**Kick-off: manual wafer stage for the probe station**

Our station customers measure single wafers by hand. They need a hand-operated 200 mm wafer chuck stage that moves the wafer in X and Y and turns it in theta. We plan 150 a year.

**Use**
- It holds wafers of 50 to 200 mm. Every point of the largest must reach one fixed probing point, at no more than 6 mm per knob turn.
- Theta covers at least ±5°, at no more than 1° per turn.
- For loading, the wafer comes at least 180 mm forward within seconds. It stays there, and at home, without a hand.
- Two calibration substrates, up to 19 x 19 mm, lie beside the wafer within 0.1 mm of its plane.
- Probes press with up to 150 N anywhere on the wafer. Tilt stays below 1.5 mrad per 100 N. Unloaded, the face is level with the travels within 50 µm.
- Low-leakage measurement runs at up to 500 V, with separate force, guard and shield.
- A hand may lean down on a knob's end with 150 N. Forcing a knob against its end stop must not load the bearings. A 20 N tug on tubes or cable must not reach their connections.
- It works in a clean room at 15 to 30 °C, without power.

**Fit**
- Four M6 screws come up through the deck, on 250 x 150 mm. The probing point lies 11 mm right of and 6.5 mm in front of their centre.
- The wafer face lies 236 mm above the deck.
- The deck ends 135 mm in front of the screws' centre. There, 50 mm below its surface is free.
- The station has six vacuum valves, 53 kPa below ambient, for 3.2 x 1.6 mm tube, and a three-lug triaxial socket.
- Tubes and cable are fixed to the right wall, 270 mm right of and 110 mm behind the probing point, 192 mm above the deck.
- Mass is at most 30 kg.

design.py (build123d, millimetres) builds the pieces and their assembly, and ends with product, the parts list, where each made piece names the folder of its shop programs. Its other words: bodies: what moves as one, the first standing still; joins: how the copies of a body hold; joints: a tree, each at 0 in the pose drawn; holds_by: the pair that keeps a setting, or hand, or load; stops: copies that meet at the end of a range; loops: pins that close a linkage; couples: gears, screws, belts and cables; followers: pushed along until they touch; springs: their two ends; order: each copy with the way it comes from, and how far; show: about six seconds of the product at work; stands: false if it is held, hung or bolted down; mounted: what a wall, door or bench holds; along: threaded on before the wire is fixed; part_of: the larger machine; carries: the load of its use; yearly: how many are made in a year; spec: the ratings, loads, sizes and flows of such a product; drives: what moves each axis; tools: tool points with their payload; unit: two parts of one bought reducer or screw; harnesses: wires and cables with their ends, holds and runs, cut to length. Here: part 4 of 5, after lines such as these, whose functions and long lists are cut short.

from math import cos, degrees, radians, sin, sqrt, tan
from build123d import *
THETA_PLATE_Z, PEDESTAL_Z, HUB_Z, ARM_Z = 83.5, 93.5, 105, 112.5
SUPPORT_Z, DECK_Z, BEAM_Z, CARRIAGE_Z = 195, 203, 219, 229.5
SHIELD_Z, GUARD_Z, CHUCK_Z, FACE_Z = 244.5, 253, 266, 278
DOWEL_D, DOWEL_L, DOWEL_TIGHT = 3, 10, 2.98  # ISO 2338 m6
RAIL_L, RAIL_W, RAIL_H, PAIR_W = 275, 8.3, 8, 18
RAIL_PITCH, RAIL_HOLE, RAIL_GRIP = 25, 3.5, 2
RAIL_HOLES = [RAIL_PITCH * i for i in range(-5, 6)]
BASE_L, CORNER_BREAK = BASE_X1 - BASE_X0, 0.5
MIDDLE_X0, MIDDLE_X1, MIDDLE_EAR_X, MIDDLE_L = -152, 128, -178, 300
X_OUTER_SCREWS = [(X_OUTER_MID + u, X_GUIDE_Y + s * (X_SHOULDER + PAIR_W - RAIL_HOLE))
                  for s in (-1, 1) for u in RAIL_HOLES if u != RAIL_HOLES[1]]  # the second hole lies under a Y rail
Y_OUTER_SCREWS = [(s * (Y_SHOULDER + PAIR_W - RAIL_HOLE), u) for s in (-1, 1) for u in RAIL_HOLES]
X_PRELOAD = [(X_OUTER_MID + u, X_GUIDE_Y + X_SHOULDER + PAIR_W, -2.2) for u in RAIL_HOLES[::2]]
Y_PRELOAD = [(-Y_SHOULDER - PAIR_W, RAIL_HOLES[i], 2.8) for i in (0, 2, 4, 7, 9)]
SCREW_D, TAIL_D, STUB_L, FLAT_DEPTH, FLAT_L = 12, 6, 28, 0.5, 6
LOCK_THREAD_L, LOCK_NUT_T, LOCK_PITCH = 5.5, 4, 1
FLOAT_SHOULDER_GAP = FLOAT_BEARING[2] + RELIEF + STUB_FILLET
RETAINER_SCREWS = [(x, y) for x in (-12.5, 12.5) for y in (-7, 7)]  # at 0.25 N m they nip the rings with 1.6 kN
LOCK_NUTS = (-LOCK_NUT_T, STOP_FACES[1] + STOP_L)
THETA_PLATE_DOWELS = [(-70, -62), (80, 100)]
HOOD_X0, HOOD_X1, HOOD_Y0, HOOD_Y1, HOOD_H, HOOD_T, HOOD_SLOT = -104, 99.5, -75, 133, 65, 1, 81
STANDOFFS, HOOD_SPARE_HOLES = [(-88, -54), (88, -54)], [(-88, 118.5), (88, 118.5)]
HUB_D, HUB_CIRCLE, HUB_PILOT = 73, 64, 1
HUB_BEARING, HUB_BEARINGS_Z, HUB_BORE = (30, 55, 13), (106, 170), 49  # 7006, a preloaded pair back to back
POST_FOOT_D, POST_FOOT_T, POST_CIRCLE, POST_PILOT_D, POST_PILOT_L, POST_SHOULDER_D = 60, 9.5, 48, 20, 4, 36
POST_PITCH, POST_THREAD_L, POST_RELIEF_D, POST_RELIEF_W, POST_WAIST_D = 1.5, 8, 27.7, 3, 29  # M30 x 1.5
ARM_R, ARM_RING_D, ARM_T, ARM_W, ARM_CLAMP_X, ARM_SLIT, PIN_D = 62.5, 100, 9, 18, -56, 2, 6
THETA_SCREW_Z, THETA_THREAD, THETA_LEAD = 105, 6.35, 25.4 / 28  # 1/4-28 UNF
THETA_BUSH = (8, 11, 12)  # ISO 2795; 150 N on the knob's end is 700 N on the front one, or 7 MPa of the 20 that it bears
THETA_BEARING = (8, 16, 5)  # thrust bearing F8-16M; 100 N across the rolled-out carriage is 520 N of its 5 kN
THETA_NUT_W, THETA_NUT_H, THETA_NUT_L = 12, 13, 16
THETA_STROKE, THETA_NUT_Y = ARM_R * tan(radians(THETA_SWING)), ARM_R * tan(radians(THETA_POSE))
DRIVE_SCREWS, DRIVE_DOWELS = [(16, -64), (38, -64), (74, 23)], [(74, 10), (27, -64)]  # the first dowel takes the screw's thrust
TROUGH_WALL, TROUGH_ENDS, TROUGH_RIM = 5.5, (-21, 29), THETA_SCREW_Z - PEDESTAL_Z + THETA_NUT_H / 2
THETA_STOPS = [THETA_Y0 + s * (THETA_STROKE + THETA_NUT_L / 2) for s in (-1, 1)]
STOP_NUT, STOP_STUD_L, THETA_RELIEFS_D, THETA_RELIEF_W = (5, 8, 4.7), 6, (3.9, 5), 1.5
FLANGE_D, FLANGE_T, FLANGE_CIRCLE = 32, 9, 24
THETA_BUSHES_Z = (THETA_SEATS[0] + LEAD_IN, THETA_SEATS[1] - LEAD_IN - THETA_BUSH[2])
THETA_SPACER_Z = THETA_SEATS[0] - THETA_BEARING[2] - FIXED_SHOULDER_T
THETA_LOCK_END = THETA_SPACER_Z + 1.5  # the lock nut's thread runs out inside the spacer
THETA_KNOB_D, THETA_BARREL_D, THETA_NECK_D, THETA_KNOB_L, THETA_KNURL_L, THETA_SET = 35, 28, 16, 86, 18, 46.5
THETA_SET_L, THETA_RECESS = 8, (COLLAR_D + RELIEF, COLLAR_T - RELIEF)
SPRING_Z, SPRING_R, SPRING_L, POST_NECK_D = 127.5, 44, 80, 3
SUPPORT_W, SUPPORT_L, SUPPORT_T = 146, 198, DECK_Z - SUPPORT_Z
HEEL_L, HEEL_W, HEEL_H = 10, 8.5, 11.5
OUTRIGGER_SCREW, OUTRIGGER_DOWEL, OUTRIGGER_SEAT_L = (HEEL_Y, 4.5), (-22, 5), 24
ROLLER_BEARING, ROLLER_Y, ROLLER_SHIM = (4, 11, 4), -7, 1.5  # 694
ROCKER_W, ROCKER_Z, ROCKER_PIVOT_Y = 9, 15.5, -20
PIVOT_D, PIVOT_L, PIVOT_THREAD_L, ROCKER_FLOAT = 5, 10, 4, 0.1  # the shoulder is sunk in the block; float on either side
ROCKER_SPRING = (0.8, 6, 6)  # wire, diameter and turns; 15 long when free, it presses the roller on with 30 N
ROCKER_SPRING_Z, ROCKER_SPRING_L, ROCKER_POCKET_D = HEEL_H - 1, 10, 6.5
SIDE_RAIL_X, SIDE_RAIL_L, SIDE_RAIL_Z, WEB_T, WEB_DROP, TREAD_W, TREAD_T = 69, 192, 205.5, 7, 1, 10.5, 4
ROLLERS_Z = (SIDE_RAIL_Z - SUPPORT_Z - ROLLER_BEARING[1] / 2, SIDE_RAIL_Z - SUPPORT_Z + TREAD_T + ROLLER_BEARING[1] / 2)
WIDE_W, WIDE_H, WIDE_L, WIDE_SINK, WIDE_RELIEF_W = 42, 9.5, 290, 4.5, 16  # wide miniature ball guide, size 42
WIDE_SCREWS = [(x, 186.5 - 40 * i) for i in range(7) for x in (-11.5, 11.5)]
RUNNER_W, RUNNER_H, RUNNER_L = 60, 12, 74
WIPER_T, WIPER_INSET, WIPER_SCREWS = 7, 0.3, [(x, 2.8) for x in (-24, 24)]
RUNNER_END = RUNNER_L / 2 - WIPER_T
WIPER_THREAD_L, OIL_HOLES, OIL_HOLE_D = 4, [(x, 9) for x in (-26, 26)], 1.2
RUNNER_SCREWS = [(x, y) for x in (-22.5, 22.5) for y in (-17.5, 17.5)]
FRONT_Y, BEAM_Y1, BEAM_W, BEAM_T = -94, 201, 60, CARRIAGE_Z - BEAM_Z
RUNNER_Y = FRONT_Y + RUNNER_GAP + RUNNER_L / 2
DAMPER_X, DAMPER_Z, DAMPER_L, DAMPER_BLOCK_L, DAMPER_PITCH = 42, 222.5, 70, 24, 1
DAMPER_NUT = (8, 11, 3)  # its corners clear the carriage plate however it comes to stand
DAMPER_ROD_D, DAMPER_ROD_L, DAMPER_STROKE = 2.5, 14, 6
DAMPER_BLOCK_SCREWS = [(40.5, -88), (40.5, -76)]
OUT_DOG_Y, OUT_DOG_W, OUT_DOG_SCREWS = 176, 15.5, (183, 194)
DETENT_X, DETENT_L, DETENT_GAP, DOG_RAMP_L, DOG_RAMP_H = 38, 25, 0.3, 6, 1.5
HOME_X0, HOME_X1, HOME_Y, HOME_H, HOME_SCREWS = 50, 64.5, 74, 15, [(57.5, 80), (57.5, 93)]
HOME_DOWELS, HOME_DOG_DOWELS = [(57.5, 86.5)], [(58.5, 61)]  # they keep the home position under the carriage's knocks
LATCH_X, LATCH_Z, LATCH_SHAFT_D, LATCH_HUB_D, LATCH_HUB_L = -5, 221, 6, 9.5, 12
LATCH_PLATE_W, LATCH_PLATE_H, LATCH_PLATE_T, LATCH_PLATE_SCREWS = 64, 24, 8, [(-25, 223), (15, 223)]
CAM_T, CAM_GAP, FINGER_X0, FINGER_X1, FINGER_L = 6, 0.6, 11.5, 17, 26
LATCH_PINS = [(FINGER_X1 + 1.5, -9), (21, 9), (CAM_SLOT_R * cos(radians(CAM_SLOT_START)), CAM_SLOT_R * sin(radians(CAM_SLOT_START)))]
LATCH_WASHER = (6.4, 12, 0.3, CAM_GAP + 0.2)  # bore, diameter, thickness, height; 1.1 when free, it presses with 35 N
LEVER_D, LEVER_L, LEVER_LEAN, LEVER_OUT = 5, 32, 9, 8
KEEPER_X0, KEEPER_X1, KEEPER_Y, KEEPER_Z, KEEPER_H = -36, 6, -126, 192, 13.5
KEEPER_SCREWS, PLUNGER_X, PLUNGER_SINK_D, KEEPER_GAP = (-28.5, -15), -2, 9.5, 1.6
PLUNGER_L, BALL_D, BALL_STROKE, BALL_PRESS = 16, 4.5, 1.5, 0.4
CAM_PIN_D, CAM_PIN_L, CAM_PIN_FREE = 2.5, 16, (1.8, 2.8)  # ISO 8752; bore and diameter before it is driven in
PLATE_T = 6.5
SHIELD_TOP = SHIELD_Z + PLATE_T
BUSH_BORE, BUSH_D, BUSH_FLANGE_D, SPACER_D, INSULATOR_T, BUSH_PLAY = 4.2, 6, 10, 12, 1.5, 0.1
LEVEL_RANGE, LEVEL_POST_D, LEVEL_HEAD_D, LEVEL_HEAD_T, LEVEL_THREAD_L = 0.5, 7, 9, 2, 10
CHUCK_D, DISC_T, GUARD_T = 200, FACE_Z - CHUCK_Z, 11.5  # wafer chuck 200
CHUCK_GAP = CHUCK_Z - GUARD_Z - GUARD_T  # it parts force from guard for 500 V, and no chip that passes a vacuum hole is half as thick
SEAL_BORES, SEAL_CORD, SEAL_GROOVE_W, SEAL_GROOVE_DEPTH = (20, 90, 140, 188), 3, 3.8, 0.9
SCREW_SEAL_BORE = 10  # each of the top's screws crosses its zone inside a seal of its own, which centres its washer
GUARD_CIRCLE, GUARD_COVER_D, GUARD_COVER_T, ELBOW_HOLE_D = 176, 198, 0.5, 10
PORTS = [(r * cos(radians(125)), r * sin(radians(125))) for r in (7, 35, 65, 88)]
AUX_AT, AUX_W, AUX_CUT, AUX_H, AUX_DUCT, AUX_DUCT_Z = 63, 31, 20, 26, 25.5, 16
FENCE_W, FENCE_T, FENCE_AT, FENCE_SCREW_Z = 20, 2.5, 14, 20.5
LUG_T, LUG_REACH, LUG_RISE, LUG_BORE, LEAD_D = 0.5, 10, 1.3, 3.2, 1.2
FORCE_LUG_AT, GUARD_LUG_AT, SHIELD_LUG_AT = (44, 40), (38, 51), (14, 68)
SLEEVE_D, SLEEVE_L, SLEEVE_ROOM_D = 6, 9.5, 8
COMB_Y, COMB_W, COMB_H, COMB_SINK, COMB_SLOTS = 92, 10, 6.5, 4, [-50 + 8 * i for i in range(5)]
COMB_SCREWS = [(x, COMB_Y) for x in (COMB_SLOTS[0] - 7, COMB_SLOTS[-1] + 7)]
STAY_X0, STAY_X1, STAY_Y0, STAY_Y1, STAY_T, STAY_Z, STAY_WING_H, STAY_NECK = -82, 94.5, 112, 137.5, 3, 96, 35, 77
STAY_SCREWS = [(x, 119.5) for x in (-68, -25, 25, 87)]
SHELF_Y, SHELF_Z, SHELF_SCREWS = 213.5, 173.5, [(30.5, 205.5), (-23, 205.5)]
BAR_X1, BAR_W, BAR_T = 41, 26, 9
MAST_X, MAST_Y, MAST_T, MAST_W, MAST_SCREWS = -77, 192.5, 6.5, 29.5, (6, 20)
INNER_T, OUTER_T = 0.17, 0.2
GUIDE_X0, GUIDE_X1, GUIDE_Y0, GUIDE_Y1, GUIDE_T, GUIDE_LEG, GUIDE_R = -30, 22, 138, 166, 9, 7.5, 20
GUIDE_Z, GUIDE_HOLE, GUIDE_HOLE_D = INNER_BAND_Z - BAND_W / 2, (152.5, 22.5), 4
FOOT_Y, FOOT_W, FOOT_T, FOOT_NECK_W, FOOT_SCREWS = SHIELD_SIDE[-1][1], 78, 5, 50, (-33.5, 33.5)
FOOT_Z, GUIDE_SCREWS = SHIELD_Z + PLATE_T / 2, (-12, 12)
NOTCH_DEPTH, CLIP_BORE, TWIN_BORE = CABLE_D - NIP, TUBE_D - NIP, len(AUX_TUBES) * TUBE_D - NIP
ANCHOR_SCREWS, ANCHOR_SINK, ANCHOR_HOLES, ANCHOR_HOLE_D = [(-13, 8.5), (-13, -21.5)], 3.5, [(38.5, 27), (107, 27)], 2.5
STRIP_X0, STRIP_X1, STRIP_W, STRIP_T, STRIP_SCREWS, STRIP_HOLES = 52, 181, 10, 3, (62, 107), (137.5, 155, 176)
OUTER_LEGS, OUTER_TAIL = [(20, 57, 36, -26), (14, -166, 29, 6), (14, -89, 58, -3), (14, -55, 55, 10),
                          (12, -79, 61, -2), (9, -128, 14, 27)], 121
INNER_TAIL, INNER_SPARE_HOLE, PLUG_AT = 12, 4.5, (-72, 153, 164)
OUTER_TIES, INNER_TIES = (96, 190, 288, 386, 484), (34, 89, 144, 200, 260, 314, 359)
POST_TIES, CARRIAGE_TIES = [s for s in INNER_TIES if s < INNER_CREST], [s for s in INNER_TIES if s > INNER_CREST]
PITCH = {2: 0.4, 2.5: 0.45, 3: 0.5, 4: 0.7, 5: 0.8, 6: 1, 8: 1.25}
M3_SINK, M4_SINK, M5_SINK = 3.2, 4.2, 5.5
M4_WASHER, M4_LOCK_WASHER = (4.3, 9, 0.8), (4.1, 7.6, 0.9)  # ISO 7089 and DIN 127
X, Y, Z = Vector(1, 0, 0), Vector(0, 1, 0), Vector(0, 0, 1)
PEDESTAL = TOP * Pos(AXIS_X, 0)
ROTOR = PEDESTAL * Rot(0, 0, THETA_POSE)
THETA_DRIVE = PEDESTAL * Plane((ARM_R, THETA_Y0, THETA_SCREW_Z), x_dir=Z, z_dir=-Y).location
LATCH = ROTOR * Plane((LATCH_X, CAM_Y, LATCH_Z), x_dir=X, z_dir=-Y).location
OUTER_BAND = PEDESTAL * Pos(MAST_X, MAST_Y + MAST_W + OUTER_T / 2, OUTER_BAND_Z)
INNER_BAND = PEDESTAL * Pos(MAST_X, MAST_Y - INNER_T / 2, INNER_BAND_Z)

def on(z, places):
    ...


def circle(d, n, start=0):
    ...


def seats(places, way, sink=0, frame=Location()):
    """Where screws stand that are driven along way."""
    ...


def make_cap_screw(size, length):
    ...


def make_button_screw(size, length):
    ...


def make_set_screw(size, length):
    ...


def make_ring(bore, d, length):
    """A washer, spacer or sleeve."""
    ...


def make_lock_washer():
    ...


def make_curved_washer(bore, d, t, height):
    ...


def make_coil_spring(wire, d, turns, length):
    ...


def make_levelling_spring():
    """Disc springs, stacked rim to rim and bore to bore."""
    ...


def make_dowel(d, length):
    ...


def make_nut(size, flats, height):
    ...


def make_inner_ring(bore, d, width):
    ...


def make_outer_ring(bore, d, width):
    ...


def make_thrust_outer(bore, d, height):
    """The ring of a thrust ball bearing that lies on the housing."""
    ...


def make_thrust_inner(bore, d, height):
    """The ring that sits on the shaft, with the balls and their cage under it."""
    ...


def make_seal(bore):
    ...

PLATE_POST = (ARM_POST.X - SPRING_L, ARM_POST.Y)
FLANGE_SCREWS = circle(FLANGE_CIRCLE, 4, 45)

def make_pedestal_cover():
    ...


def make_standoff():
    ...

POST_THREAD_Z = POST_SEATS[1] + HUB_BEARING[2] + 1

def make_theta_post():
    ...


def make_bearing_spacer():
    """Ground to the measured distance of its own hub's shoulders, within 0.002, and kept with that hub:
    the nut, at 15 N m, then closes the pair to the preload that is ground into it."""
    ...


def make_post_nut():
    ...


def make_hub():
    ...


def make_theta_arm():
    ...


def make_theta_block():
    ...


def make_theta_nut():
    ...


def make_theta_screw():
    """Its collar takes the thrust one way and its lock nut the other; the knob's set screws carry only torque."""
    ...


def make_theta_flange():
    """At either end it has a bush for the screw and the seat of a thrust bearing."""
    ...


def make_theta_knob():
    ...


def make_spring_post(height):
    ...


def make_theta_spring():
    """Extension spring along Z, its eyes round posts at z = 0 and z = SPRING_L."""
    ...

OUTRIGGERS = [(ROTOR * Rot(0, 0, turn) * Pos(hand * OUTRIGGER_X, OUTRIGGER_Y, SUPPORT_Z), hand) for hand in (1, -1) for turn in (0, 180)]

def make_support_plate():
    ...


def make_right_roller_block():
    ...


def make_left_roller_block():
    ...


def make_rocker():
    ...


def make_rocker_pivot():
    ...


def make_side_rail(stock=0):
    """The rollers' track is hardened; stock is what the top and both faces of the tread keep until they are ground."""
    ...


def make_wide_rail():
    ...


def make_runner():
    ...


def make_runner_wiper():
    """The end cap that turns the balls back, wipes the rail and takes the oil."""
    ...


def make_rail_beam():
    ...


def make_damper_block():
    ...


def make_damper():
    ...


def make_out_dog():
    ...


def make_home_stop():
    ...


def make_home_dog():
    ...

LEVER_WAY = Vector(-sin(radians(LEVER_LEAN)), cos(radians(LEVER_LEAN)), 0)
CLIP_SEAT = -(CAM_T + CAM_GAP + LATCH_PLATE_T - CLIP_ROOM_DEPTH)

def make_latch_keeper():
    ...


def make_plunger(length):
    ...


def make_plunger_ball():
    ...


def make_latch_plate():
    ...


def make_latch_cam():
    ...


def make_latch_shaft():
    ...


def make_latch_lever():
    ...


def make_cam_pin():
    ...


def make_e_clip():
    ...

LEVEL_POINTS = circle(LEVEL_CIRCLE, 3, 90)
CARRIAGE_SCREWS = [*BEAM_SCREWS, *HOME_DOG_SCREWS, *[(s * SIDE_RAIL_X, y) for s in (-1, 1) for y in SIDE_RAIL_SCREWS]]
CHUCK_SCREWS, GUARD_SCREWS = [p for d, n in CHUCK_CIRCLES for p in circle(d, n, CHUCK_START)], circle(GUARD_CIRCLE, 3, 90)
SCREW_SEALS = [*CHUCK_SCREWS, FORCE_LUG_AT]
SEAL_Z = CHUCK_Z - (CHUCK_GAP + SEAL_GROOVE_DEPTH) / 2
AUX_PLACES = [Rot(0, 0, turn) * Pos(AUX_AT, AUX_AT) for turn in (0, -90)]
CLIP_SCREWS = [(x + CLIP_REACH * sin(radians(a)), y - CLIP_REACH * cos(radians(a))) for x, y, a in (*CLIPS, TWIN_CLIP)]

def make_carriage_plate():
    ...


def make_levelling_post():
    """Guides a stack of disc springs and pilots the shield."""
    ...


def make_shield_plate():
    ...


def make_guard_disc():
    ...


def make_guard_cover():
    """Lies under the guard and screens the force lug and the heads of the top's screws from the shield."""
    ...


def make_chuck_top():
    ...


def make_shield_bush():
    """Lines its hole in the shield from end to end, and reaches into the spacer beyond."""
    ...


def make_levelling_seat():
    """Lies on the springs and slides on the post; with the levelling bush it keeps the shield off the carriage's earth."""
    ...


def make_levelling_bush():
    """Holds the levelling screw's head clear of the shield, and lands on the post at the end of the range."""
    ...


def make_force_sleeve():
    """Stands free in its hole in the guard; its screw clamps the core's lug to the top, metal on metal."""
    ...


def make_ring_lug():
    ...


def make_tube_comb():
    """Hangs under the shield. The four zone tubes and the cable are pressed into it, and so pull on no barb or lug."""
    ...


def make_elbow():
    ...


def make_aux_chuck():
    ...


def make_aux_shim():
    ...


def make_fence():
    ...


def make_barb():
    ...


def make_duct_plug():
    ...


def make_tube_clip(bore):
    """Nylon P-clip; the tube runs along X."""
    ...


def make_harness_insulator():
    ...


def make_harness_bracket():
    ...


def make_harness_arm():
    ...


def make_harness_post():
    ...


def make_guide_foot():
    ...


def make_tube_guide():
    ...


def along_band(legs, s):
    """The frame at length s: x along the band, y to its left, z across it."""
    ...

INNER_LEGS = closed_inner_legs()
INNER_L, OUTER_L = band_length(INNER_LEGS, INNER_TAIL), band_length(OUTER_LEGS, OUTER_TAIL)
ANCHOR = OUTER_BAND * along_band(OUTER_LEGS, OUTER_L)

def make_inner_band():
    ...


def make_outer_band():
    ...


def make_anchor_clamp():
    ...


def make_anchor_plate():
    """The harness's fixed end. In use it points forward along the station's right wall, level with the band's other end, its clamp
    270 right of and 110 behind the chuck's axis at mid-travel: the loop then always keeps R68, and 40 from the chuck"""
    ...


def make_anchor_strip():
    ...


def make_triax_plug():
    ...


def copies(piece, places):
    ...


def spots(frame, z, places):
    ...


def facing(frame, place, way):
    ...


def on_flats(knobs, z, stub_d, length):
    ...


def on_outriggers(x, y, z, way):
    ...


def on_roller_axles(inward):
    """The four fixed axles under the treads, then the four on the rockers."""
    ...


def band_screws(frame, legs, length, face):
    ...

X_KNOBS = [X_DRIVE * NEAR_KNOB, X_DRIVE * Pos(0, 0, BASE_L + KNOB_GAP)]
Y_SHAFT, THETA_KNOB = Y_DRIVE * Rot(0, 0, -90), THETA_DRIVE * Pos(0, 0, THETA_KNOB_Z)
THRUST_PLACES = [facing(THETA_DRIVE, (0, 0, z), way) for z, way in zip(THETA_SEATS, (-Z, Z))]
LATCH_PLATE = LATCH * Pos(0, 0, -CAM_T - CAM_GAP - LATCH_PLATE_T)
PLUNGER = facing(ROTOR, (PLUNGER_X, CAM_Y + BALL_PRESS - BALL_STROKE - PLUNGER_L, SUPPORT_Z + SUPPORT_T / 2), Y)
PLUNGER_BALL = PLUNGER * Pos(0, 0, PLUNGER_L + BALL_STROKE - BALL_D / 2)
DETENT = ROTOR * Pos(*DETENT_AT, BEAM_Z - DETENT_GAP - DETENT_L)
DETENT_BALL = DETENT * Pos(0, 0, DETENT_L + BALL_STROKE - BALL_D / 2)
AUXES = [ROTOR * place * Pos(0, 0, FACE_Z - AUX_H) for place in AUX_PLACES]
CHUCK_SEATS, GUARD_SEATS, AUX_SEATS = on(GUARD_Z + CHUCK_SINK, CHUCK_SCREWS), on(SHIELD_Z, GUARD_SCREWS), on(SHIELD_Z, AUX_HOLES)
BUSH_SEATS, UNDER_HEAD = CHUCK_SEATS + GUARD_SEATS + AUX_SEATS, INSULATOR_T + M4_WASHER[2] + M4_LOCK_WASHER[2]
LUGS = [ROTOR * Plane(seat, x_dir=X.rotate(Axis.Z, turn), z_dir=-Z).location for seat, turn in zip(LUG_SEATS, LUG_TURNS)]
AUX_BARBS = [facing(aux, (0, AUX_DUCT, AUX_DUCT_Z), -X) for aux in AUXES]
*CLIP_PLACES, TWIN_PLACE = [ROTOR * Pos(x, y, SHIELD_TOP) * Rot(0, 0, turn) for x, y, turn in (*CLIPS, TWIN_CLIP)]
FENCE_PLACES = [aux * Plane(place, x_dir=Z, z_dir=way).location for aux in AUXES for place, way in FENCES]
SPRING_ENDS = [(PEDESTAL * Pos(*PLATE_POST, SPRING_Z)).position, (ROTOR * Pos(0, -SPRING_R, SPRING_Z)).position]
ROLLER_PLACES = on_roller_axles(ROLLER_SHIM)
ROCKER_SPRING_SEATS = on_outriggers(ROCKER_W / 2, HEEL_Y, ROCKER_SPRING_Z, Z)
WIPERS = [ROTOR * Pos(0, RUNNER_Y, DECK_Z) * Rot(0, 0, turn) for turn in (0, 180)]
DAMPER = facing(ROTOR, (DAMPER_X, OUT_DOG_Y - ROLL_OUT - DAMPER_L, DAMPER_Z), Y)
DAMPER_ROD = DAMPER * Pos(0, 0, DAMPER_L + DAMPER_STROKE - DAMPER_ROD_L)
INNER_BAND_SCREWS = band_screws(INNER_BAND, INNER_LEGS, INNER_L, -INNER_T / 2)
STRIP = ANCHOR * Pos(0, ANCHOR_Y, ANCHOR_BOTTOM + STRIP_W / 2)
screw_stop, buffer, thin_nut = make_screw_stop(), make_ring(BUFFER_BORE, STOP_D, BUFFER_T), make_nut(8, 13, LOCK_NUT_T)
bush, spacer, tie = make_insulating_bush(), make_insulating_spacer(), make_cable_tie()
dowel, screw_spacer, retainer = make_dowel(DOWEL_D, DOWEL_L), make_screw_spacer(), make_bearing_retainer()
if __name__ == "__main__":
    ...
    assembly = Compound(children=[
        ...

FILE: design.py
        *copies(dowel, spots(PEDESTAL, THETA_PLATE_Z - DOWEL_L / 2, THETA_PLATE_DOWELS)),  # Theta plate dowel
        PEDESTAL * Pos(0, 0, PEDESTAL_Z) * make_theta_post(),  # Theta post-1
        *copies(make_cap_screw(5, 12), seats(on(THETA_PLATE_Z, circle(POST_CIRCLE, 4, 45)), Z, M5_SINK, PEDESTAL)),  # Theta post screw
        *copies(make_inner_ring(*HUB_BEARING), [PEDESTAL * Pos(0, 0, z) for z in HUB_BEARINGS_Z]),  # Hub bearing inner
        *copies(make_outer_ring(*HUB_BEARING), [PEDESTAL * Pos(0, 0, z) for z in HUB_BEARINGS_Z]),  # Hub bearing outer
        PEDESTAL * Pos(0, 0, HUB_BEARINGS_Z[0] + HUB_BEARING[2]) * make_bearing_spacer(),  # Bearing spacer-1
        PEDESTAL * Pos(0, 0, HUB_BEARINGS_Z[1] + HUB_BEARING[2]) * make_post_nut(),  # Post nut-1
        ROTOR * Pos(0, 0, HUB_Z) * make_hub(),  # Hub-1
        ROTOR * Pos(0, 0, ARM_Z) * make_theta_arm(),  # Theta arm-1
        facing(ROTOR, (ARM_CLAMP_X, ARM_W / 2, ARM_Z + ARM_T / 2), Y) * make_cap_screw(4, 16),  # Arm clamp screw-1
        PEDESTAL * Pos(0, 0, PEDESTAL_Z) * make_theta_block(),  # Theta block-1
        *copies(make_cap_screw(4, 25), seats(on(PEDESTAL_Z + TROUGH_RIM, DRIVE_SCREWS), -Z, 0, PEDESTAL)),  # Theta block screw
        *copies(dowel, spots(PEDESTAL, PEDESTAL_Z - DOWEL_L / 2, DRIVE_DOWELS)),  # Theta block dowel
        PEDESTAL * Pos(ARM_R, THETA_NUT_Y, THETA_SCREW_Z) * make_theta_nut(),  # Theta nut-1
        THETA_DRIVE * make_theta_screw(),  # Theta screw-1
        THETA_DRIVE * Pos(0, 0, THETA_STOPS[0] - STOP_NUT[2]) * make_nut(*STOP_NUT),  # Theta stop nut-1
        THETA_DRIVE * Pos(0, 0, THETA_SPACER_Z - LOCK_NUT_T) * thin_nut,  # Theta lock nut-1
        THETA_DRIVE * Pos(0, 0, THETA_SPACER_Z) * screw_spacer,  # Theta screw spacer-1
        *copies(make_thrust_inner(*THETA_BEARING), THRUST_PLACES),  # Theta bearing inner
        *copies(make_thrust_outer(*THETA_BEARING), THRUST_PLACES),  # Theta bearing outer
        *copies(make_ring(*THETA_BUSH), [THETA_DRIVE * Pos(0, 0, z) for z in THETA_BUSHES_Z]),  # Theta bush
        THETA_DRIVE * make_theta_flange(),  # Theta flange-1
        *copies(make_cap_screw(3, 12), seats(on(FLANGE_T, FLANGE_SCREWS), -Z, 3, THETA_DRIVE)),  # Flange screw
        THETA_KNOB * make_theta_knob(),  # Theta knob-1
        *copies(make_set_screw(4, THETA_SET_L), on_flats([THETA_KNOB], THETA_SET, THETA_BUSH[0], THETA_SET_L)),  # Theta knob screw
        PEDESTAL * Pos(*PLATE_POST, PEDESTAL_Z) * make_spring_post(SPRING_Z - PEDESTAL_Z),  # Plate spring post-1
        ROTOR * Pos(0, -SPRING_R, ARM_Z + ARM_T) * make_spring_post(SPRING_Z - ARM_Z - ARM_T),  # Arm spring post-1
        Plane(SPRING_ENDS[0], x_dir=Z, z_dir=X).location * make_theta_spring(),  # Theta spring-1
        *copies(make_standoff(), spots(PEDESTAL, PEDESTAL_Z, STANDOFFS)),  # Cover standoff
        PEDESTAL * Pos(0, 0, PEDESTAL_Z) * make_pedestal_cover(),  # Pedestal cover-1
        *copies(make_button_screw(4, 8), spots(PEDESTAL, PEDESTAL_Z + HOOD_H, STANDOFFS)),  # Pedestal cover screw

        ROTOR * Pos(0, 0, SUPPORT_Z) * make_support_plate(),  # Support plate-1
        *copies(make_cap_screw(4, 12), spots(ROTOR, DECK_Z - M4_SINK, circle(HUB_CIRCLE, 6))),  # Hub screw
        *copies(make_right_roller_block(), [frame for frame, hand in OUTRIGGERS if hand > 0]),  # Right roller block
        *copies(make_left_roller_block(), [frame for frame, hand in OUTRIGGERS if hand < 0]),  # Left roller block
        *copies(make_ring(*M4_WASHER), on_outriggers(HEEL_W, *OUTRIGGER_SCREW, X)),  # Roller block washer
        *copies(make_lock_washer(), on_outriggers(HEEL_W + M4_WASHER[2], *OUTRIGGER_SCREW, X)),  # Roller block lock washer
        *copies(make_cap_screw(4, 20), on_outriggers(HEEL_W + M4_WASHER[2] + M4_LOCK_WASHER[2], *OUTRIGGER_SCREW, X)),  # Roller block screw
        *copies(dowel, on_outriggers(-DOWEL_L / 2, *OUTRIGGER_DOWEL, X)),  # Roller block dowel
        *copies(make_rocker(), [frame * Pos(hand * ROCKER_W / 2, 0, ROCKER_Z) for frame, hand in OUTRIGGERS]),  # Rocker
        *copies(make_rocker_pivot(), on_outriggers(-ROCKER_FLOAT, ROCKER_PIVOT_Y, ROLLERS_Z[1], -X)),  # Rocker pivot
        *copies(make_coil_spring(*ROCKER_SPRING, ROCKER_SPRING_L), ROCKER_SPRING_SEATS),  # Rocker spring
        *copies(make_ring(4, 6, ROLLER_SHIM), on_roller_axles(0)),  # Roller shim
        *copies(make_inner_ring(*ROLLER_BEARING), ROLLER_PLACES),  # Roller bearing inner
        *copies(make_outer_ring(*ROLLER_BEARING), ROLLER_PLACES),  # Roller bearing outer
        *copies(make_cap_screw(4, 12), on_roller_axles(ROLLER_SHIM + ROLLER_BEARING[2])),  # Roller screw
        ROTOR * Pos(0, RUNNER_Y, DECK_Z) * make_runner(),  # Runner block-1
        *copies(make_runner_wiper(), WIPERS),  # Runner wiper
        *copies(make_button_screw(2, 10), [facing(w, (x, RUNNER_L / 2, z), Y) for w in WIPERS for x, z in WIPER_SCREWS]),  # Wiper screw
        *copies(make_cap_screw(4, 8), seats(on(SUPPORT_Z, RUNNER_SCREWS), Z, M4_SINK, ROTOR * Pos(0, RUNNER_Y))),  # Runner screw
        ROTOR * Pos(0, 0, DECK_Z) * make_damper_block(),  # Damper block-1
        *copies(make_cap_screw(4, 12), seats(on(SUPPORT_Z, DAMPER_BLOCK_SCREWS), Z, M4_SINK, ROTOR)),  # Damper block screw
        DAMPER * make_damper(),  # Damper-1
        DAMPER_ROD * make_dowel(DAMPER_ROD_D, DAMPER_ROD_L),  # Damper rod-1
        ROTOR * Plane((DAMPER_X, FRONT_Y, DAMPER_Z), x_dir=X, z_dir=-Y).location * make_nut(*DAMPER_NUT),  # Damper nut-1
        DETENT * make_plunger(DETENT_L),  # Detent plunger-1
        DETENT_BALL * make_plunger_ball(),  # Detent ball-1
        ROTOR * Pos(0, 0, DECK_Z) * make_home_stop(),  # Home stop-1
        *copies(make_cap_screw(4, 22), spots(ROTOR, DECK_Z + HOME_H, HOME_SCREWS)),  # Home stop screw
        *copies(dowel, spots(ROTOR, DECK_Z - DOWEL_L / 2, HOME_DOWELS)),  # Home stop dowel
        ROTOR * Pos(0, 0, KEEPER_Z) * make_latch_keeper(),  # Latch keeper-1
        *copies(make_cap_screw(4, 30), seats([(x, KEEPER_Y, SUPPORT_Z + SUPPORT_T / 2) for x in KEEPER_SCREWS], Y, M4_SINK, ROTOR)),  # Keeper screw
        PLUNGER * make_plunger(PLUNGER_L),  # Spring plunger-1
        PLUNGER_BALL * make_plunger_ball(),  # Plunger ball-1

        ROTOR * Pos(0, 0, BEAM_Z - WIDE_H) * make_wide_rail(),  # Wide rail-1
        *copies(make_cap_screw(4, 12), seats(on(BEAM_Z - WIDE_H, WIDE_SCREWS), Z, WIDE_SINK, ROTOR)),  # Wide rail screw
        ROTOR * Pos(0, 0, BEAM_Z) * make_rail_beam(),  # Rail beam-1
        ROTOR * Pos(BEAM_W / 2, OUT_DOG_Y, BEAM_Z) * make_out_dog(),  # Out dog-1
        *copies(make_cap_screw(4, 20), seats([(BEAM_W / 2 + OUT_DOG_W, y, BEAM_Z + BEAM_T / 2) for y in OUT_DOG_SCREWS], -X, M4_SINK, ROTOR)),  # Out dog screw
        ROTOR * Pos(0, 0, CARRIAGE_Z) * make_home_dog(),  # Home dog-1
        *copies(dowel, spots(ROTOR, CARRIAGE_Z - DOWEL_L / 2, HOME_DOG_DOWELS)),  # Home dog dowel
        *copies(make_side_rail(), [ROTOR * Rot(0, 0, turn) * Pos(SIDE_RAIL_X, 0, SIDE_RAIL_Z) for turn in (0, 180)]),  # Side rail
        ROTOR * Pos(0, 0, CARRIAGE_Z) * make_carriage_plate(),  # Carriage plate-1
        *copies(make_cap_screw(4, 10), spots(ROTOR, CARRIAGE_Z + PLATE_T - M4_SINK, CARRIAGE_SCREWS)),  # Carriage screw
        LATCH_PLATE * make_latch_plate(),  # Latch plate-1

        *copies(make_cap_screw(4, 12), seats([(x, FRONT_Y - LATCH_PLATE_T, z) for x, z in LATCH_PLATE_SCREWS], Y, M4_SINK, ROTOR)),  # Latch plate screw
        *copies(make_dowel(3, 12), spots(LATCH_PLATE, 0, LATCH_PINS)),  # Latch stop pin
        LATCH * make_latch_shaft(),  # Latch shaft-1
        LATCH * make_latch_cam(),  # Latch cam-1
        facing(LATCH, (-CAM_PIN_L / 2, 0, -CAM_T / 2), X) * make_cam_pin(),  # Cam pin-1
        facing(LATCH, Z * LEVER_OUT + LEVER_WAY * LATCH_HUB_D / 2, LEVER_WAY) * make_latch_lever(),  # Latch lever-1
        LATCH * Pos(0, 0, -CAM_T - CAM_GAP) * make_curved_washer(*LATCH_WASHER),  # Latch wave washer-1
        LATCH * Pos(0, 0, CLIP_SEAT - 0.72) * Rot(0, 0, 90) * make_e_clip(),  # Latch clip-1

        *copies(make_levelling_post(), spots(ROTOR, CARRIAGE_Z + LEVEL_HEAD_T, LEVEL_POINTS)),  # Levelling post
        *copies(make_levelling_spring(), spots(ROTOR, CARRIAGE_Z + PLATE_T, LEVEL_POINTS)),  # Levelling spring
        *copies(make_levelling_seat(), seats(on(SHIELD_Z, LEVEL_POINTS), Z, 0, ROTOR)),  # Levelling seat
        *copies(make_levelling_bush(), spots(ROTOR, SHIELD_TOP, LEVEL_POINTS)),  # Levelling bush
        *copies(make_button_screw(5, 12), spots(ROTOR, SHIELD_TOP + INSULATOR_T, LEVEL_POINTS)),  # Levelling screw
        ROTOR * Pos(0, 0, SHIELD_Z) * make_shield_plate(),  # Shield plate-1
        ROTOR * Pos(0, 0, GUARD_Z) * make_guard_disc(),  # Guard disc-1
        ROTOR * Pos(0, 0, GUARD_Z - GUARD_COVER_T) * make_guard_cover(),  # Guard cover-1
        ROTOR * Pos(0, 0, CHUCK_Z) * make_chuck_top(),  # Chuck top-1
        ROTOR * Pos(0, 0, SEAL_Z) * make_seal(SEAL_BORES[0]),  # Centre seal-1
        ROTOR * Pos(0, 0, SEAL_Z) * make_seal(SEAL_BORES[1]),  # Inner seal-1
        ROTOR * Pos(0, 0, SEAL_Z) * make_seal(SEAL_BORES[2]),  # Middle seal-1
        ROTOR * Pos(0, 0, SEAL_Z) * make_seal(SEAL_BORES[3]),  # Outer seal-1
        *copies(make_seal(SCREW_SEAL_BORE), spots(ROTOR, SEAL_Z, SCREW_SEALS)),  # Screw seal
        *copies(make_ring(BUSH_D, SCREW_SEAL_BORE, CHUCK_GAP), spots(ROTOR, GUARD_Z + GUARD_T, CHUCK_SCREWS)),  # Ceramic washer
        *copies(spacer, spots(ROTOR, SHIELD_TOP, GUARD_SCREWS)),  # Insulating spacer
        *copies(bush, seats(CHUCK_SEATS, Z, 0, ROTOR)),  # Insulating bush
        *copies(make_shield_bush(), seats(GUARD_SEATS + AUX_SEATS, Z, 0, ROTOR)),  # Shield bush
        *copies(make_ring(*M4_WASHER), seats(BUSH_SEATS, Z, -INSULATOR_T, ROTOR)),  # Chuck washer
        *copies(make_lock_washer(), seats(BUSH_SEATS, Z, -INSULATOR_T - M4_WASHER[2], ROTOR)),  # Chuck lock washer
        *copies(make_button_screw(4, 16), seats(CHUCK_SEATS, Z, -UNDER_HEAD, ROTOR)),  # Chuck screw
        *copies(make_button_screw(4, 18), seats(GUARD_SEATS, Z, -UNDER_HEAD, ROTOR)),  # Guard screw
        *copies(make_button_screw(4, 16), seats(AUX_SEATS, Z, -UNDER_HEAD, ROTOR)),  # Aux screw
        ROTOR * Pos(*FORCE_LUG_AT, CHUCK_Z - SLEEVE_L) * make_force_sleeve(),  # Force sleeve-1
        *copies(make_ring_lug(), LUGS),  # Ring lug
        LUGS[0] * Pos(0, 0, LUG_T) * make_button_screw(3, 16),  # Force lug screw-1
        LUGS[1] * Pos(0, 0, LUG_T) * make_button_screw(3, 4),  # Guard lug screw-1
        LUGS[2] * Pos(0, 0, LUG_T) * make_button_screw(3, 6),  # Shield lug screw-1
        ROTOR * Pos(0, 0, SHIELD_Z) * make_tube_comb(),  # Tube comb-1
        *copies(make_cap_screw(3, 8), seats(on(SHIELD_Z - COMB_H, COMB_SCREWS), Z, COMB_SINK, ROTOR)),  # Comb screw
        *copies(make_elbow(), spots(ROTOR, GUARD_Z, PORTS)),  # Zone elbow
        *copies(make_aux_shim(), [ROTOR * place * Pos(0, 0, SHIELD_TOP) for place in AUX_PLACES]),  # Aux shim
        *copies(make_aux_chuck(), AUXES),  # Aux chuck
        *copies(make_fence(), FENCE_PLACES),  # Fence
        *copies(make_button_screw(2.5, 5), [place * Pos(0, 0, FENCE_T) for place in FENCE_PLACES]),  # Fence screw
        *copies(make_barb(), AUX_BARBS),  # Aux barb
        *copies(make_duct_plug(), [facing(aux, (AUX_DUCT, 0, AUX_DUCT_Z), -Y) for aux in AUXES]),  # Duct plug
        *copies(make_tube_clip(CLIP_BORE), CLIP_PLACES),  # Tube clip
        TWIN_PLACE * make_tube_clip(TWIN_BORE),  # Twin tube clip-1
        *copies(make_button_screw(3, 8), spots(ROTOR, SHIELD_TOP + 2, CLIP_SCREWS)),  # Clip screw

        PEDESTAL * Pos(0, 0, PEDESTAL_Z) * make_harness_insulator(),  # Harness insulator-1
        PEDESTAL * Pos(0, 0, STAY_Z) * make_harness_bracket(),  # Harness bracket-1
        *copies(bush, spots(PEDESTAL, STAY_Z + STAY_T, STAY_SCREWS)),  # Bracket bush
        *copies(make_cap_screw(4, 16), spots(PEDESTAL, STAY_Z + STAY_T + INSULATOR_T, STAY_SCREWS)),  # Harness bracket screw
        PEDESTAL * Pos(0, MAST_Y, SHELF_Z) * make_harness_arm(),  # Harness arm-1
        *copies(make_cap_screw(3, 12), spots(PEDESTAL, SHELF_Z + BAR_T, SHELF_SCREWS)),  # Harness arm screw
        PEDESTAL * Pos(MAST_X, MAST_Y, SHELF_Z) * make_harness_post(),  # Harness post-1
        *copies(make_cap_screw(3, 12), seats([(MAST_X, MAST_Y + y, SHELF_Z + BAR_T / 2) for y in MAST_SCREWS], X, 0, PEDESTAL)),  # Harness post screw
        ROTOR * Pos(0, 0, FOOT_Z) * make_guide_foot(),  # Guide foot-1
        *copies(make_cap_screw(3, 12), seats([(x, FOOT_Y + FOOT_T, FOOT_Z) for x in FOOT_SCREWS], -Y, 0, ROTOR)),  # Guide foot screw
        ROTOR * Pos(0, 0, GUIDE_Z) * make_tube_guide(),  # Tube guide-1
        *copies(make_cap_screw(3, 12), seats([(x, GUIDE_Y0 + GUIDE_T, FOOT_Z) for x in GUIDE_SCREWS], -Y, M3_SINK, ROTOR)),  # Tube guide screw
        INNER_BAND * make_inner_band(),  # Inner band-1
        OUTER_BAND * make_outer_band(),  # Outer band-1
        *copies(make_button_screw(2.5, 6), INNER_BAND_SCREWS[:2]),  # Inner band screw
        *copies(make_button_screw(2.5, 6), INNER_BAND_SCREWS[2:]),  # Carriage band screw
        *copies(make_button_screw(2.5, 6), band_screws(OUTER_BAND, OUTER_LEGS, OUTER_L, OUTER_T / 2)),  # Outer band screw
        *copies(tie, [INNER_BAND * along_band(INNER_LEGS, s) for s in POST_TIES]),  # Inner tie
        *copies(tie, [INNER_BAND * along_band(INNER_LEGS, s) for s in CARRIAGE_TIES]),  # Carriage tie
        *copies(tie, [OUTER_BAND * along_band(OUTER_LEGS, s) * Rot(0, 0, 180) for s in OUTER_TIES]),  # Outer tie
        ANCHOR * make_anchor_clamp(),  # Anchor clamp-1
        ANCHOR * make_anchor_plate(),  # Anchor plate-1
        *copies(make_cap_screw(3, 6), seats([(-MAST_T, y, z) for y, z in ANCHOR_SCREWS], X, ANCHOR_SINK, ANCHOR)),  # Anchor screw
        STRIP * make_anchor_strip(),  # Anchor strip-1
        *copies(make_button_screw(3, 6), seats([(x, STRIP_T, 0) for x in STRIP_SCREWS], -Y, 0, STRIP)),  # Strip screw
        PEDESTAL * Pos(*PLUG_AT) * make_triax_plug(),  # Triax plug-1
    ])


# ======== The product
ALU, SHEET, BRONZE = "aluminium 6061-T6", "aluminium 5052-H32", "phosphor bronze"
STAINLESS, STEEL_SHEET, STRIP_STEEL = "stainless steel 303", "stainless steel 304", "stainless spring steel 301"
CAM_STEEL = "stainless steel 420"  # hardened, where a plunger's ball or a roller rides on it
SHAFT_STEEL = "stainless steel 17-4PH"  # cut as sold, aged to H1150, where a hand's full force meets a thin section
SCREW_STEEL = "alloy steel 42CrMo4"  # quenched and tempered, as the knobs hang on the screws' ends
BALL_STEEL, RACE_STEEL = "bearing steel 100Cr6", "stainless steel 440C"
BLACK, NICKEL, BRIGHT = "#201e1c anodised aluminium", "nickel", "stainless steel"


def made(folder, material=ALU, finish=NICKEL, n=1, **more):
    return n, {"folder": folder, "material": material, "finish": finish, **more}


def bought(name, n=1, finish=BRIGHT, **more):
    return n, {"bought": name, "finish": finish, **more}


def dark(name, n):
    return bought(name, n, "blackened steel")


def thread(male, d, start, end, pitch=None):
    start, end = (list(p) if isinstance(p, tuple) else [0, 0, p] for p in (start, end))
    return {"male": male, "d": d, "pitch": pitch or PITCH[d], "from": start, "to": end}


GUIDE_SET = "crossed-roller guide size 3 x 275"
PLUNGER_UNIT = "ball spring plunger M8 x 16, 18 to 31 N"
DETENT_UNIT = f"long ball spring plunger M8 x {DETENT_L}, 18 to 31 N"
DAMPER_UNIT = f"miniature shock absorber M8 x 1, stroke {DAMPER_STROKE}, spring return"
WIDE_SET = "wide miniature linear ball guide 42 x 290"
RAIL = bought(GUIDE_SET, 2, "steel", material="tool steel O1", grams=122, threads=[
    *[thread(False, 4, (u, RAIL_HOLE, 0), (u, RAIL_HOLE, RAIL_H - M3_SINK)) for u in RAIL_HOLES],
    *[thread(False, 3, (s * RAIL_L / 2, RAIL_W / 2, RAIL_H / 2), (s * (RAIL_L / 2 - 6), RAIL_W / 2, RAIL_H / 2)) for s in (-1, 1)]])
END_SCREW = bought("slotted guide end screw M3 x 5", 4, "blackened steel", material="steel C45", grams=1, threads=[thread(True, 3, 0, -5)])
SCREW_PAIR = dict(name="angular-contact ball bearing 708 C, 8 x 22 x 7, sealed, matched for light preload", n=2, material=BALL_STEEL)
HUB_PAIR = dict(name="angular-contact ball bearing 7006 C, 30 x 55 x 13, sealed, matched for light preload", n=2, material=BALL_STEEL)
ROLLER_SET = dict(name="shielded ball bearing 694, 4 x 11 x 4", n=len(ROLLER_PLACES), material=RACE_STEEL)
THRUST_PAIR = dict(name="thrust ball bearing F8-16M, 8 x 16 x 5", n=2, material=BALL_STEEL)
DOWEL = f"ISO2338 {DOWEL_D}x{DOWEL_L}"
LOCK_WASHER = dict(name="split lock washer DIN 127 B4", material=STRIP_STEEL, grams=0.2)
PEEK = ("PEEK", "#c9b48f plastic")
TIE = dict(finish="black plastic", material="PA6", grams=0.3, flexible=True)


def slide_pieces(a, length):
    """The pieces of slide a: those on the lower plate, on the upper plate, on the screw, and the cages."""
    low, screw_set = a.lower(), f"lead screw 12 x 5 x {length + 2 * STUB_L} with preloaded anti-backlash nut, ends machined"
    knobs = len(X_KNOBS) if a == "X" else 1
    return ({f"{a} inner rail": RAIL, f"{a} inner end screw": END_SCREW,
             f"{a} inner rail screw": dark("ISO4762 M3x10", 2 * len(RAIL_HOLES)),
             f"{a} fixed block": made(f"{low}_fixed_block", finish=BLACK), f"{a} float block": made(f"{low}_float_block", finish=BLACK),
             f"{a} fixed bearing outer": bought(**SCREW_PAIR, grams=9), f"{a} float bush": made("float_bush", BRONZE, "bronze"),
             f"{a} bearing retainer": made("bearing_retainer", STEEL_SHEET, BRIGHT),
             f"{a} retainer screw": dark("ISO7380 M3x10", len(RETAINER_SCREWS)),
             f"{a} cover": made(f"{low}_cover", SHEET, BLACK), f"{a} cover screw": dark("ISO7380 M3x6", 4)},
            {f"{a} outer rail": RAIL, f"{a} outer end screw": END_SCREW,
             f"{a} lead nut": bought(screw_set, 1, "black plastic", material="acetal (POM)", grams=12),
             f"{a} nut collar": bought(screw_set, 1, "black plastic", material="acetal (POM)", grams=1.3),
             f"{a} nut spring": bought(screw_set, material=STRIP_STEEL, grams=3.5),
             f"{a} nut bracket": made(f"{low}_nut_bracket", finish=BLACK), f"{a} nut screw": dark("ISO4762 M3x12", 3)},
            {f"{a} lead screw": bought(screw_set, 1, "blackened steel", material=SCREW_STEEL, grams=230, threads=[
                 thread(True, 8, 1.5, -LOCK_THREAD_L, LOCK_PITCH),
                 thread(True, 8, LOCK_NUTS[1] - 1.5, length - FLOAT_SHOULDER_GAP, LOCK_PITCH)]),
             f"{a} lock nut": bought("ISO4035 M8x1", 2), f"{a} screw spacer": made("screw_spacer", STAINLESS, BRIGHT),
             f"{a} screw stop": made("screw_stop", STAINLESS, BRIGHT, 2),
             f"{a} buffer": bought("polyurethane washer 11.5 x 20 x 3, 90 Shore A", 2, "black rubber", material="rubber PU", grams=0.7),
             f"{a} fixed bearing inner": bought(**SCREW_PAIR, grams=3),
             f"{a} knob": made(f"{low}_knob", STAINLESS, BRIGHT, knobs), f"{a} knob screw": bought("ISO4026 M4x12", 2 * knobs)},
            {f"{a} roller cage": bought(GUIDE_SET, 2, "steel", material=BALL_STEEL, grams=9)})


X_LOWER, X_UPPER, X_TURNING, X_ROLLING = slide_pieces("X", BASE_L)
Y_LOWER, Y_UPPER, Y_TURNING, Y_ROLLING = slide_pieces("Y", MIDDLE_L)

# Each body's pieces, with their number of copies
BODIES = {
    "base": {"Base plate": made("base_plate", finish=BLACK), **X_LOWER, "X block screw": dark("ISO4762 M4x40", 4),
             "X block dowel": bought(DOWEL, 2),
             "Label": bought("self-adhesive polyester label 76 x 43", 1, "black plastic", material="PET", grams=1)},
    "x slide": {"Middle plate": made("middle_plate", finish=BLACK), **X_UPPER, **Y_LOWER,
                "X outer rail screw": dark("ISO4762 M4x8", len(X_OUTER_SCREWS)), "X preload screw": dark("ISO4026 M3x6", len(X_PRELOAD)),
                "X bracket screw": dark("ISO4762 M3x20", 2), "X bracket dowel": bought(DOWEL, 2),
                "Y block screw": dark("ISO4762 M4x10", 4)},
    "x screw": X_TURNING,
    "y screw": {**Y_TURNING, "Shaft cap": bought("vinyl end cap 6 x 13", 1, "black rubber", material="TPE", grams=0.3)},
    "y slide": {
        "Top plate": made("top_plate", finish=BLACK), **Y_UPPER,
        "Y outer rail screw": dark("ISO4762 M4x10", len(Y_OUTER_SCREWS)), "Y preload screw": dark("ISO4026 M3x6", len(Y_PRELOAD)),
        "Y bracket screw": dark("ISO4762 M4x16", 2),
        "Theta plate": made("theta_plate", finish=BLACK), "Theta plate screw": bought("ISO4762 M4x12", 4),
        "Theta plate dowel": bought(DOWEL, 2),
        "Theta post": made("theta_post", STAINLESS, BRIGHT,
                           threads=[thread(True, 30, POST_THREAD_Z, POST_THREAD_Z + POST_THREAD_L, POST_PITCH)]),
        "Theta post screw": bought("ISO4762 M5x12", 4), "Hub bearing inner": bought(**HUB_PAIR, grams=40),
        "Bearing spacer": made("bearing_spacer", STAINLESS, BRIGHT),
        "Post nut": bought("slotted bearing lock nut KM6, M30 x 1.5", material="steel C45",
                           grams=43, threads=[thread(False, 30, 0, 7, POST_PITCH)]),
        "Theta block": made("theta_block", finish=BLACK), "Theta block screw": bought("ISO4762 M4x25", 3),
        "Theta block dowel": bought(DOWEL, 2),
        "Theta bearing outer": bought(**THRUST_PAIR, grams=1.6),
        "Theta bush": bought("oil-filled sintered bronze bush ISO 2795, 8 x 11 x 12", 2, "bronze", material="sintered bronze", grams=3.6),
        "Theta flange": made("theta_flange", STAINLESS, BRIGHT), "Flange screw": bought("ISO4762 M3x12", 4),
        "Plate spring post": bought("grooved spring anchor M4 x 36", material=STAINLESS, grams=8, threads=[thread(True, 4, 0, -7)]),
        "Theta spring": bought("extension spring 1.2 x 10, free length 54, with eyes", material="spring steel", grams=8.2),
        "Cover standoff": bought("hexagon standoff M4 x 64, male and female", 2, "aluminium", material=ALU, grams=10,
                                 threads=[thread(True, 4, 0, -8), thread(False, 4, HOOD_H - HOOD_T, HOOD_H - HOOD_T - 10)]),
        "Pedestal cover": made("pedestal_cover", SHEET, BLACK), "Pedestal cover screw": dark("ISO7380 M4x8", 2),
        "Harness insulator": made("harness_insulator", "phenolic laminate", "#b4564a plastic"),
        "Harness bracket": made("harness_bracket", SHEET), "Harness bracket screw": bought("ISO4762 M4x16", len(STAY_SCREWS)),
        "Bracket bush": made("insulating_bush", *PEEK, len(STAY_SCREWS)),
        "Harness arm": made("harness_arm"), "Harness arm screw": bought("ISO4762 M3x12", 2),
        "Harness post": made("harness_post"), "Harness post screw": bought("ISO4762 M3x12", 2),
        "Inner band": made("inner_band", STRIP_STEEL, BRIGHT, flexible=True), "Inner band screw": bought("ISO7380 M2.5x6", 2),
        "Outer band": made("outer_band", STRIP_STEEL, BRIGHT, flexible=True), "Outer band screw": bought("ISO7380 M2.5x6", 4),
        "Inner tie": bought("cable tie 2.4 x 100", len(POST_TIES), **TIE),
        "Outer tie": bought("cable tie 2.4 x 100", len(OUTER_TIES), **TIE),
        "Anchor clamp": made("anchor_clamp"), "Anchor plate": made("anchor_plate", SHEET),
        "Anchor screw": bought("ISO4762 M3x6", 2),
        "Anchor strip": made("anchor_strip", STEEL_SHEET, BRIGHT), "Strip screw": bought("ISO7380 M3x6", 2),
        "Triax plug": bought("three-lug triaxial bayonet plug 500 V, for 3 mm cable", 1, NICKEL, material="brass C360", grams=16)},
    "theta screw": {"Theta screw": made("theta_screw", SHAFT_STEEL, BRIGHT, threads=[
                        thread(True, THETA_THREAD, THETA_STOPS[0], THETA_STOPS[1] - THETA_RELIEF_W, THETA_LEAD),
                        thread(True, STOP_NUT[0], THETA_STOPS[0] - STOP_STUD_L, THETA_STOPS[0] - THETA_RELIEF_W),
                        thread(True, 8, THETA_STOPS[1], THETA_LOCK_END, LOCK_PITCH)]),
                    "Theta stop nut": bought("ISO4032 M5"), "Theta bearing inner": bought(**THRUST_PAIR, grams=2.6),
                    "Theta lock nut": bought("ISO4035 M8x1"), "Theta screw spacer": made("screw_spacer", STAINLESS, BRIGHT),
                    "Theta knob": made("theta_knob", STAINLESS, BRIGHT), "Theta knob screw": bought("ISO4026 M4x8", 2)},
    "theta nut": {"Theta nut": made("theta_nut", BRONZE, "bronze", threads=[
        thread(False, THETA_THREAD, (0, -THETA_NUT_L / 2, 0), (0, THETA_NUT_L / 2, 0), THETA_LEAD)])},
    "rotor": {
        "Hub": made("hub"), "Hub bearing outer": bought(**HUB_PAIR, grams=75),
        "Theta arm": made("theta_arm", finish=BLACK), "Arm clamp screw": bought("ISO4762 M4x16"),
        "Arm spring post": bought("grooved spring anchor M4 x 8", material=STAINLESS, grams=2, threads=[thread(True, 4, 0, -7)]),
        "Support plate": made("support_plate"), "Hub screw": bought("ISO4762 M4x12", 6),
        "Right roller block": made("right_roller_block", n=2), "Left roller block": made("left_roller_block", n=2),
        "Roller block screw": bought("ISO4762 M4x20", 4), "Roller block dowel": bought(DOWEL, 4),
        "Roller block washer": bought("ISO7089 M4", 4),
        "Roller block lock washer": bought(**LOCK_WASHER, n=4),
        "Rocker": made("rocker", STAINLESS, "steel", 4),
        "Rocker pivot": bought(f"shoulder screw {PIVOT_D} x {PIVOT_L}, M3", 4, material=STAINLESS, grams=2.6,
                               threads=[thread(True, 3, -PIVOT_L, -PIVOT_L - PIVOT_THREAD_L)]),
        "Rocker spring": bought("compression spring 0.8 x 6, free length 15", 4, material="spring steel", grams=0.5),
        "Roller shim": bought("bearing spacer ring 4 x 6 x 1.5", 8, material=STAINLESS, grams=0.2),
        "Roller bearing inner": bought(**ROLLER_SET, grams=0.5), "Roller bearing outer": bought(**ROLLER_SET, grams=1.2),
        "Roller screw": bought("ISO4762 M4x12", 8),
        "Runner block": bought(WIDE_SET, 1, "steel", material=RACE_STEEL, grams=195, threads=[
            *[thread(False, 4, (x, y, 0), (x, y, 5.5)) for x, y in RUNNER_SCREWS],
            *[thread(False, 2, (x, s * RUNNER_END, z), (x, s * (RUNNER_END - WIPER_THREAD_L), z))
              for s in (-1, 1) for x, z in WIPER_SCREWS]]),
        "Runner wiper": bought(WIDE_SET, 2, "black plastic", material="acetal (POM)", grams=4),
        "Wiper screw": bought(WIDE_SET, 4, material=STAINLESS, grams=0.3, threads=[thread(True, 2, 0, -10)]),
        "Runner screw": bought("ISO4762 M4x8", 4),
        "Damper block": made("damper_block", threads=[
            thread(False, 8, *[(DAMPER_X, y, DAMPER_Z - DECK_Z) for y in (FRONT_Y, FRONT_Y + DAMPER_BLOCK_L)], DAMPER_PITCH)]),
        "Damper block screw": bought("ISO4762 M4x12", 2),
        "Damper": bought(DAMPER_UNIT, material="steel C45", grams=20, threads=[thread(True, 8, 0, DAMPER_L, DAMPER_PITCH)]),
        "Damper nut": bought("shock absorber lock nut M8 x 1, 11 across flats", material="steel C45", grams=1.3,
                             threads=[thread(False, 8, 0, DAMPER_NUT[2], DAMPER_PITCH)]),
        "Detent plunger": bought(DETENT_UNIT, 1, "blackened steel", material="steel C45", grams=7, threads=[thread(True, 8, 0, DETENT_L)]),
        "Home stop": made("home_stop"), "Home stop screw": bought("ISO4762 M4x22", 2), "Home stop dowel": bought(DOWEL),
        "Latch keeper": made("latch_keeper", STAINLESS, BRIGHT), "Keeper screw": bought("ISO4762 M4x30", 2),
        "Spring plunger": bought(PLUNGER_UNIT, 1, "steel", material=STAINLESS, grams=4, threads=[thread(True, 8, 0, PLUNGER_L)])},
    "plunger ball": {"Plunger ball": bought(PLUNGER_UNIT, material=RACE_STEEL, grams=0.4)},
    "detent ball": {"Detent ball": bought(DETENT_UNIT, material=BALL_STEEL, grams=0.4)},
    "damper rod": {"Damper rod": bought(DAMPER_UNIT, material=RACE_STEEL, grams=0.5)},
    "carriage": {
        "Wide rail": bought(WIDE_SET, 1, "steel", material=RACE_STEEL, grams=850),
        "Wide rail screw": bought("ISO4762 M4x12", len(WIDE_SCREWS)), "Rail beam": made("rail_beam"),
        "Out dog": made("out_dog", CAM_STEEL, BRIGHT), "Out dog screw": bought("ISO4762 M4x20", 2),
        "Home dog": made("home_dog"), "Home dog dowel": bought(DOWEL), "Side rail": made("side_rail", CAM_STEEL, BRIGHT, 2),
        "Carriage plate": made("carriage_plate"), "Carriage screw": bought("ISO4762 M4x10", len(CARRIAGE_SCREWS)),
        "Latch plate": made("latch_plate"), "Latch plate screw": bought("ISO4762 M4x12", 2),
        "Latch stop pin": bought("ISO2338 3x12", len(LATCH_PINS)),
        "Latch wave washer": bought("curved spring washer 6.4 x 12 x 0.3, free height 1.1", material="spring steel", grams=0.2,
                                    flexible=True),
        "Levelling post": made("levelling_post", STAINLESS, BRIGHT, 3), "Levelling seat": made("levelling_seat", *PEEK, 3),
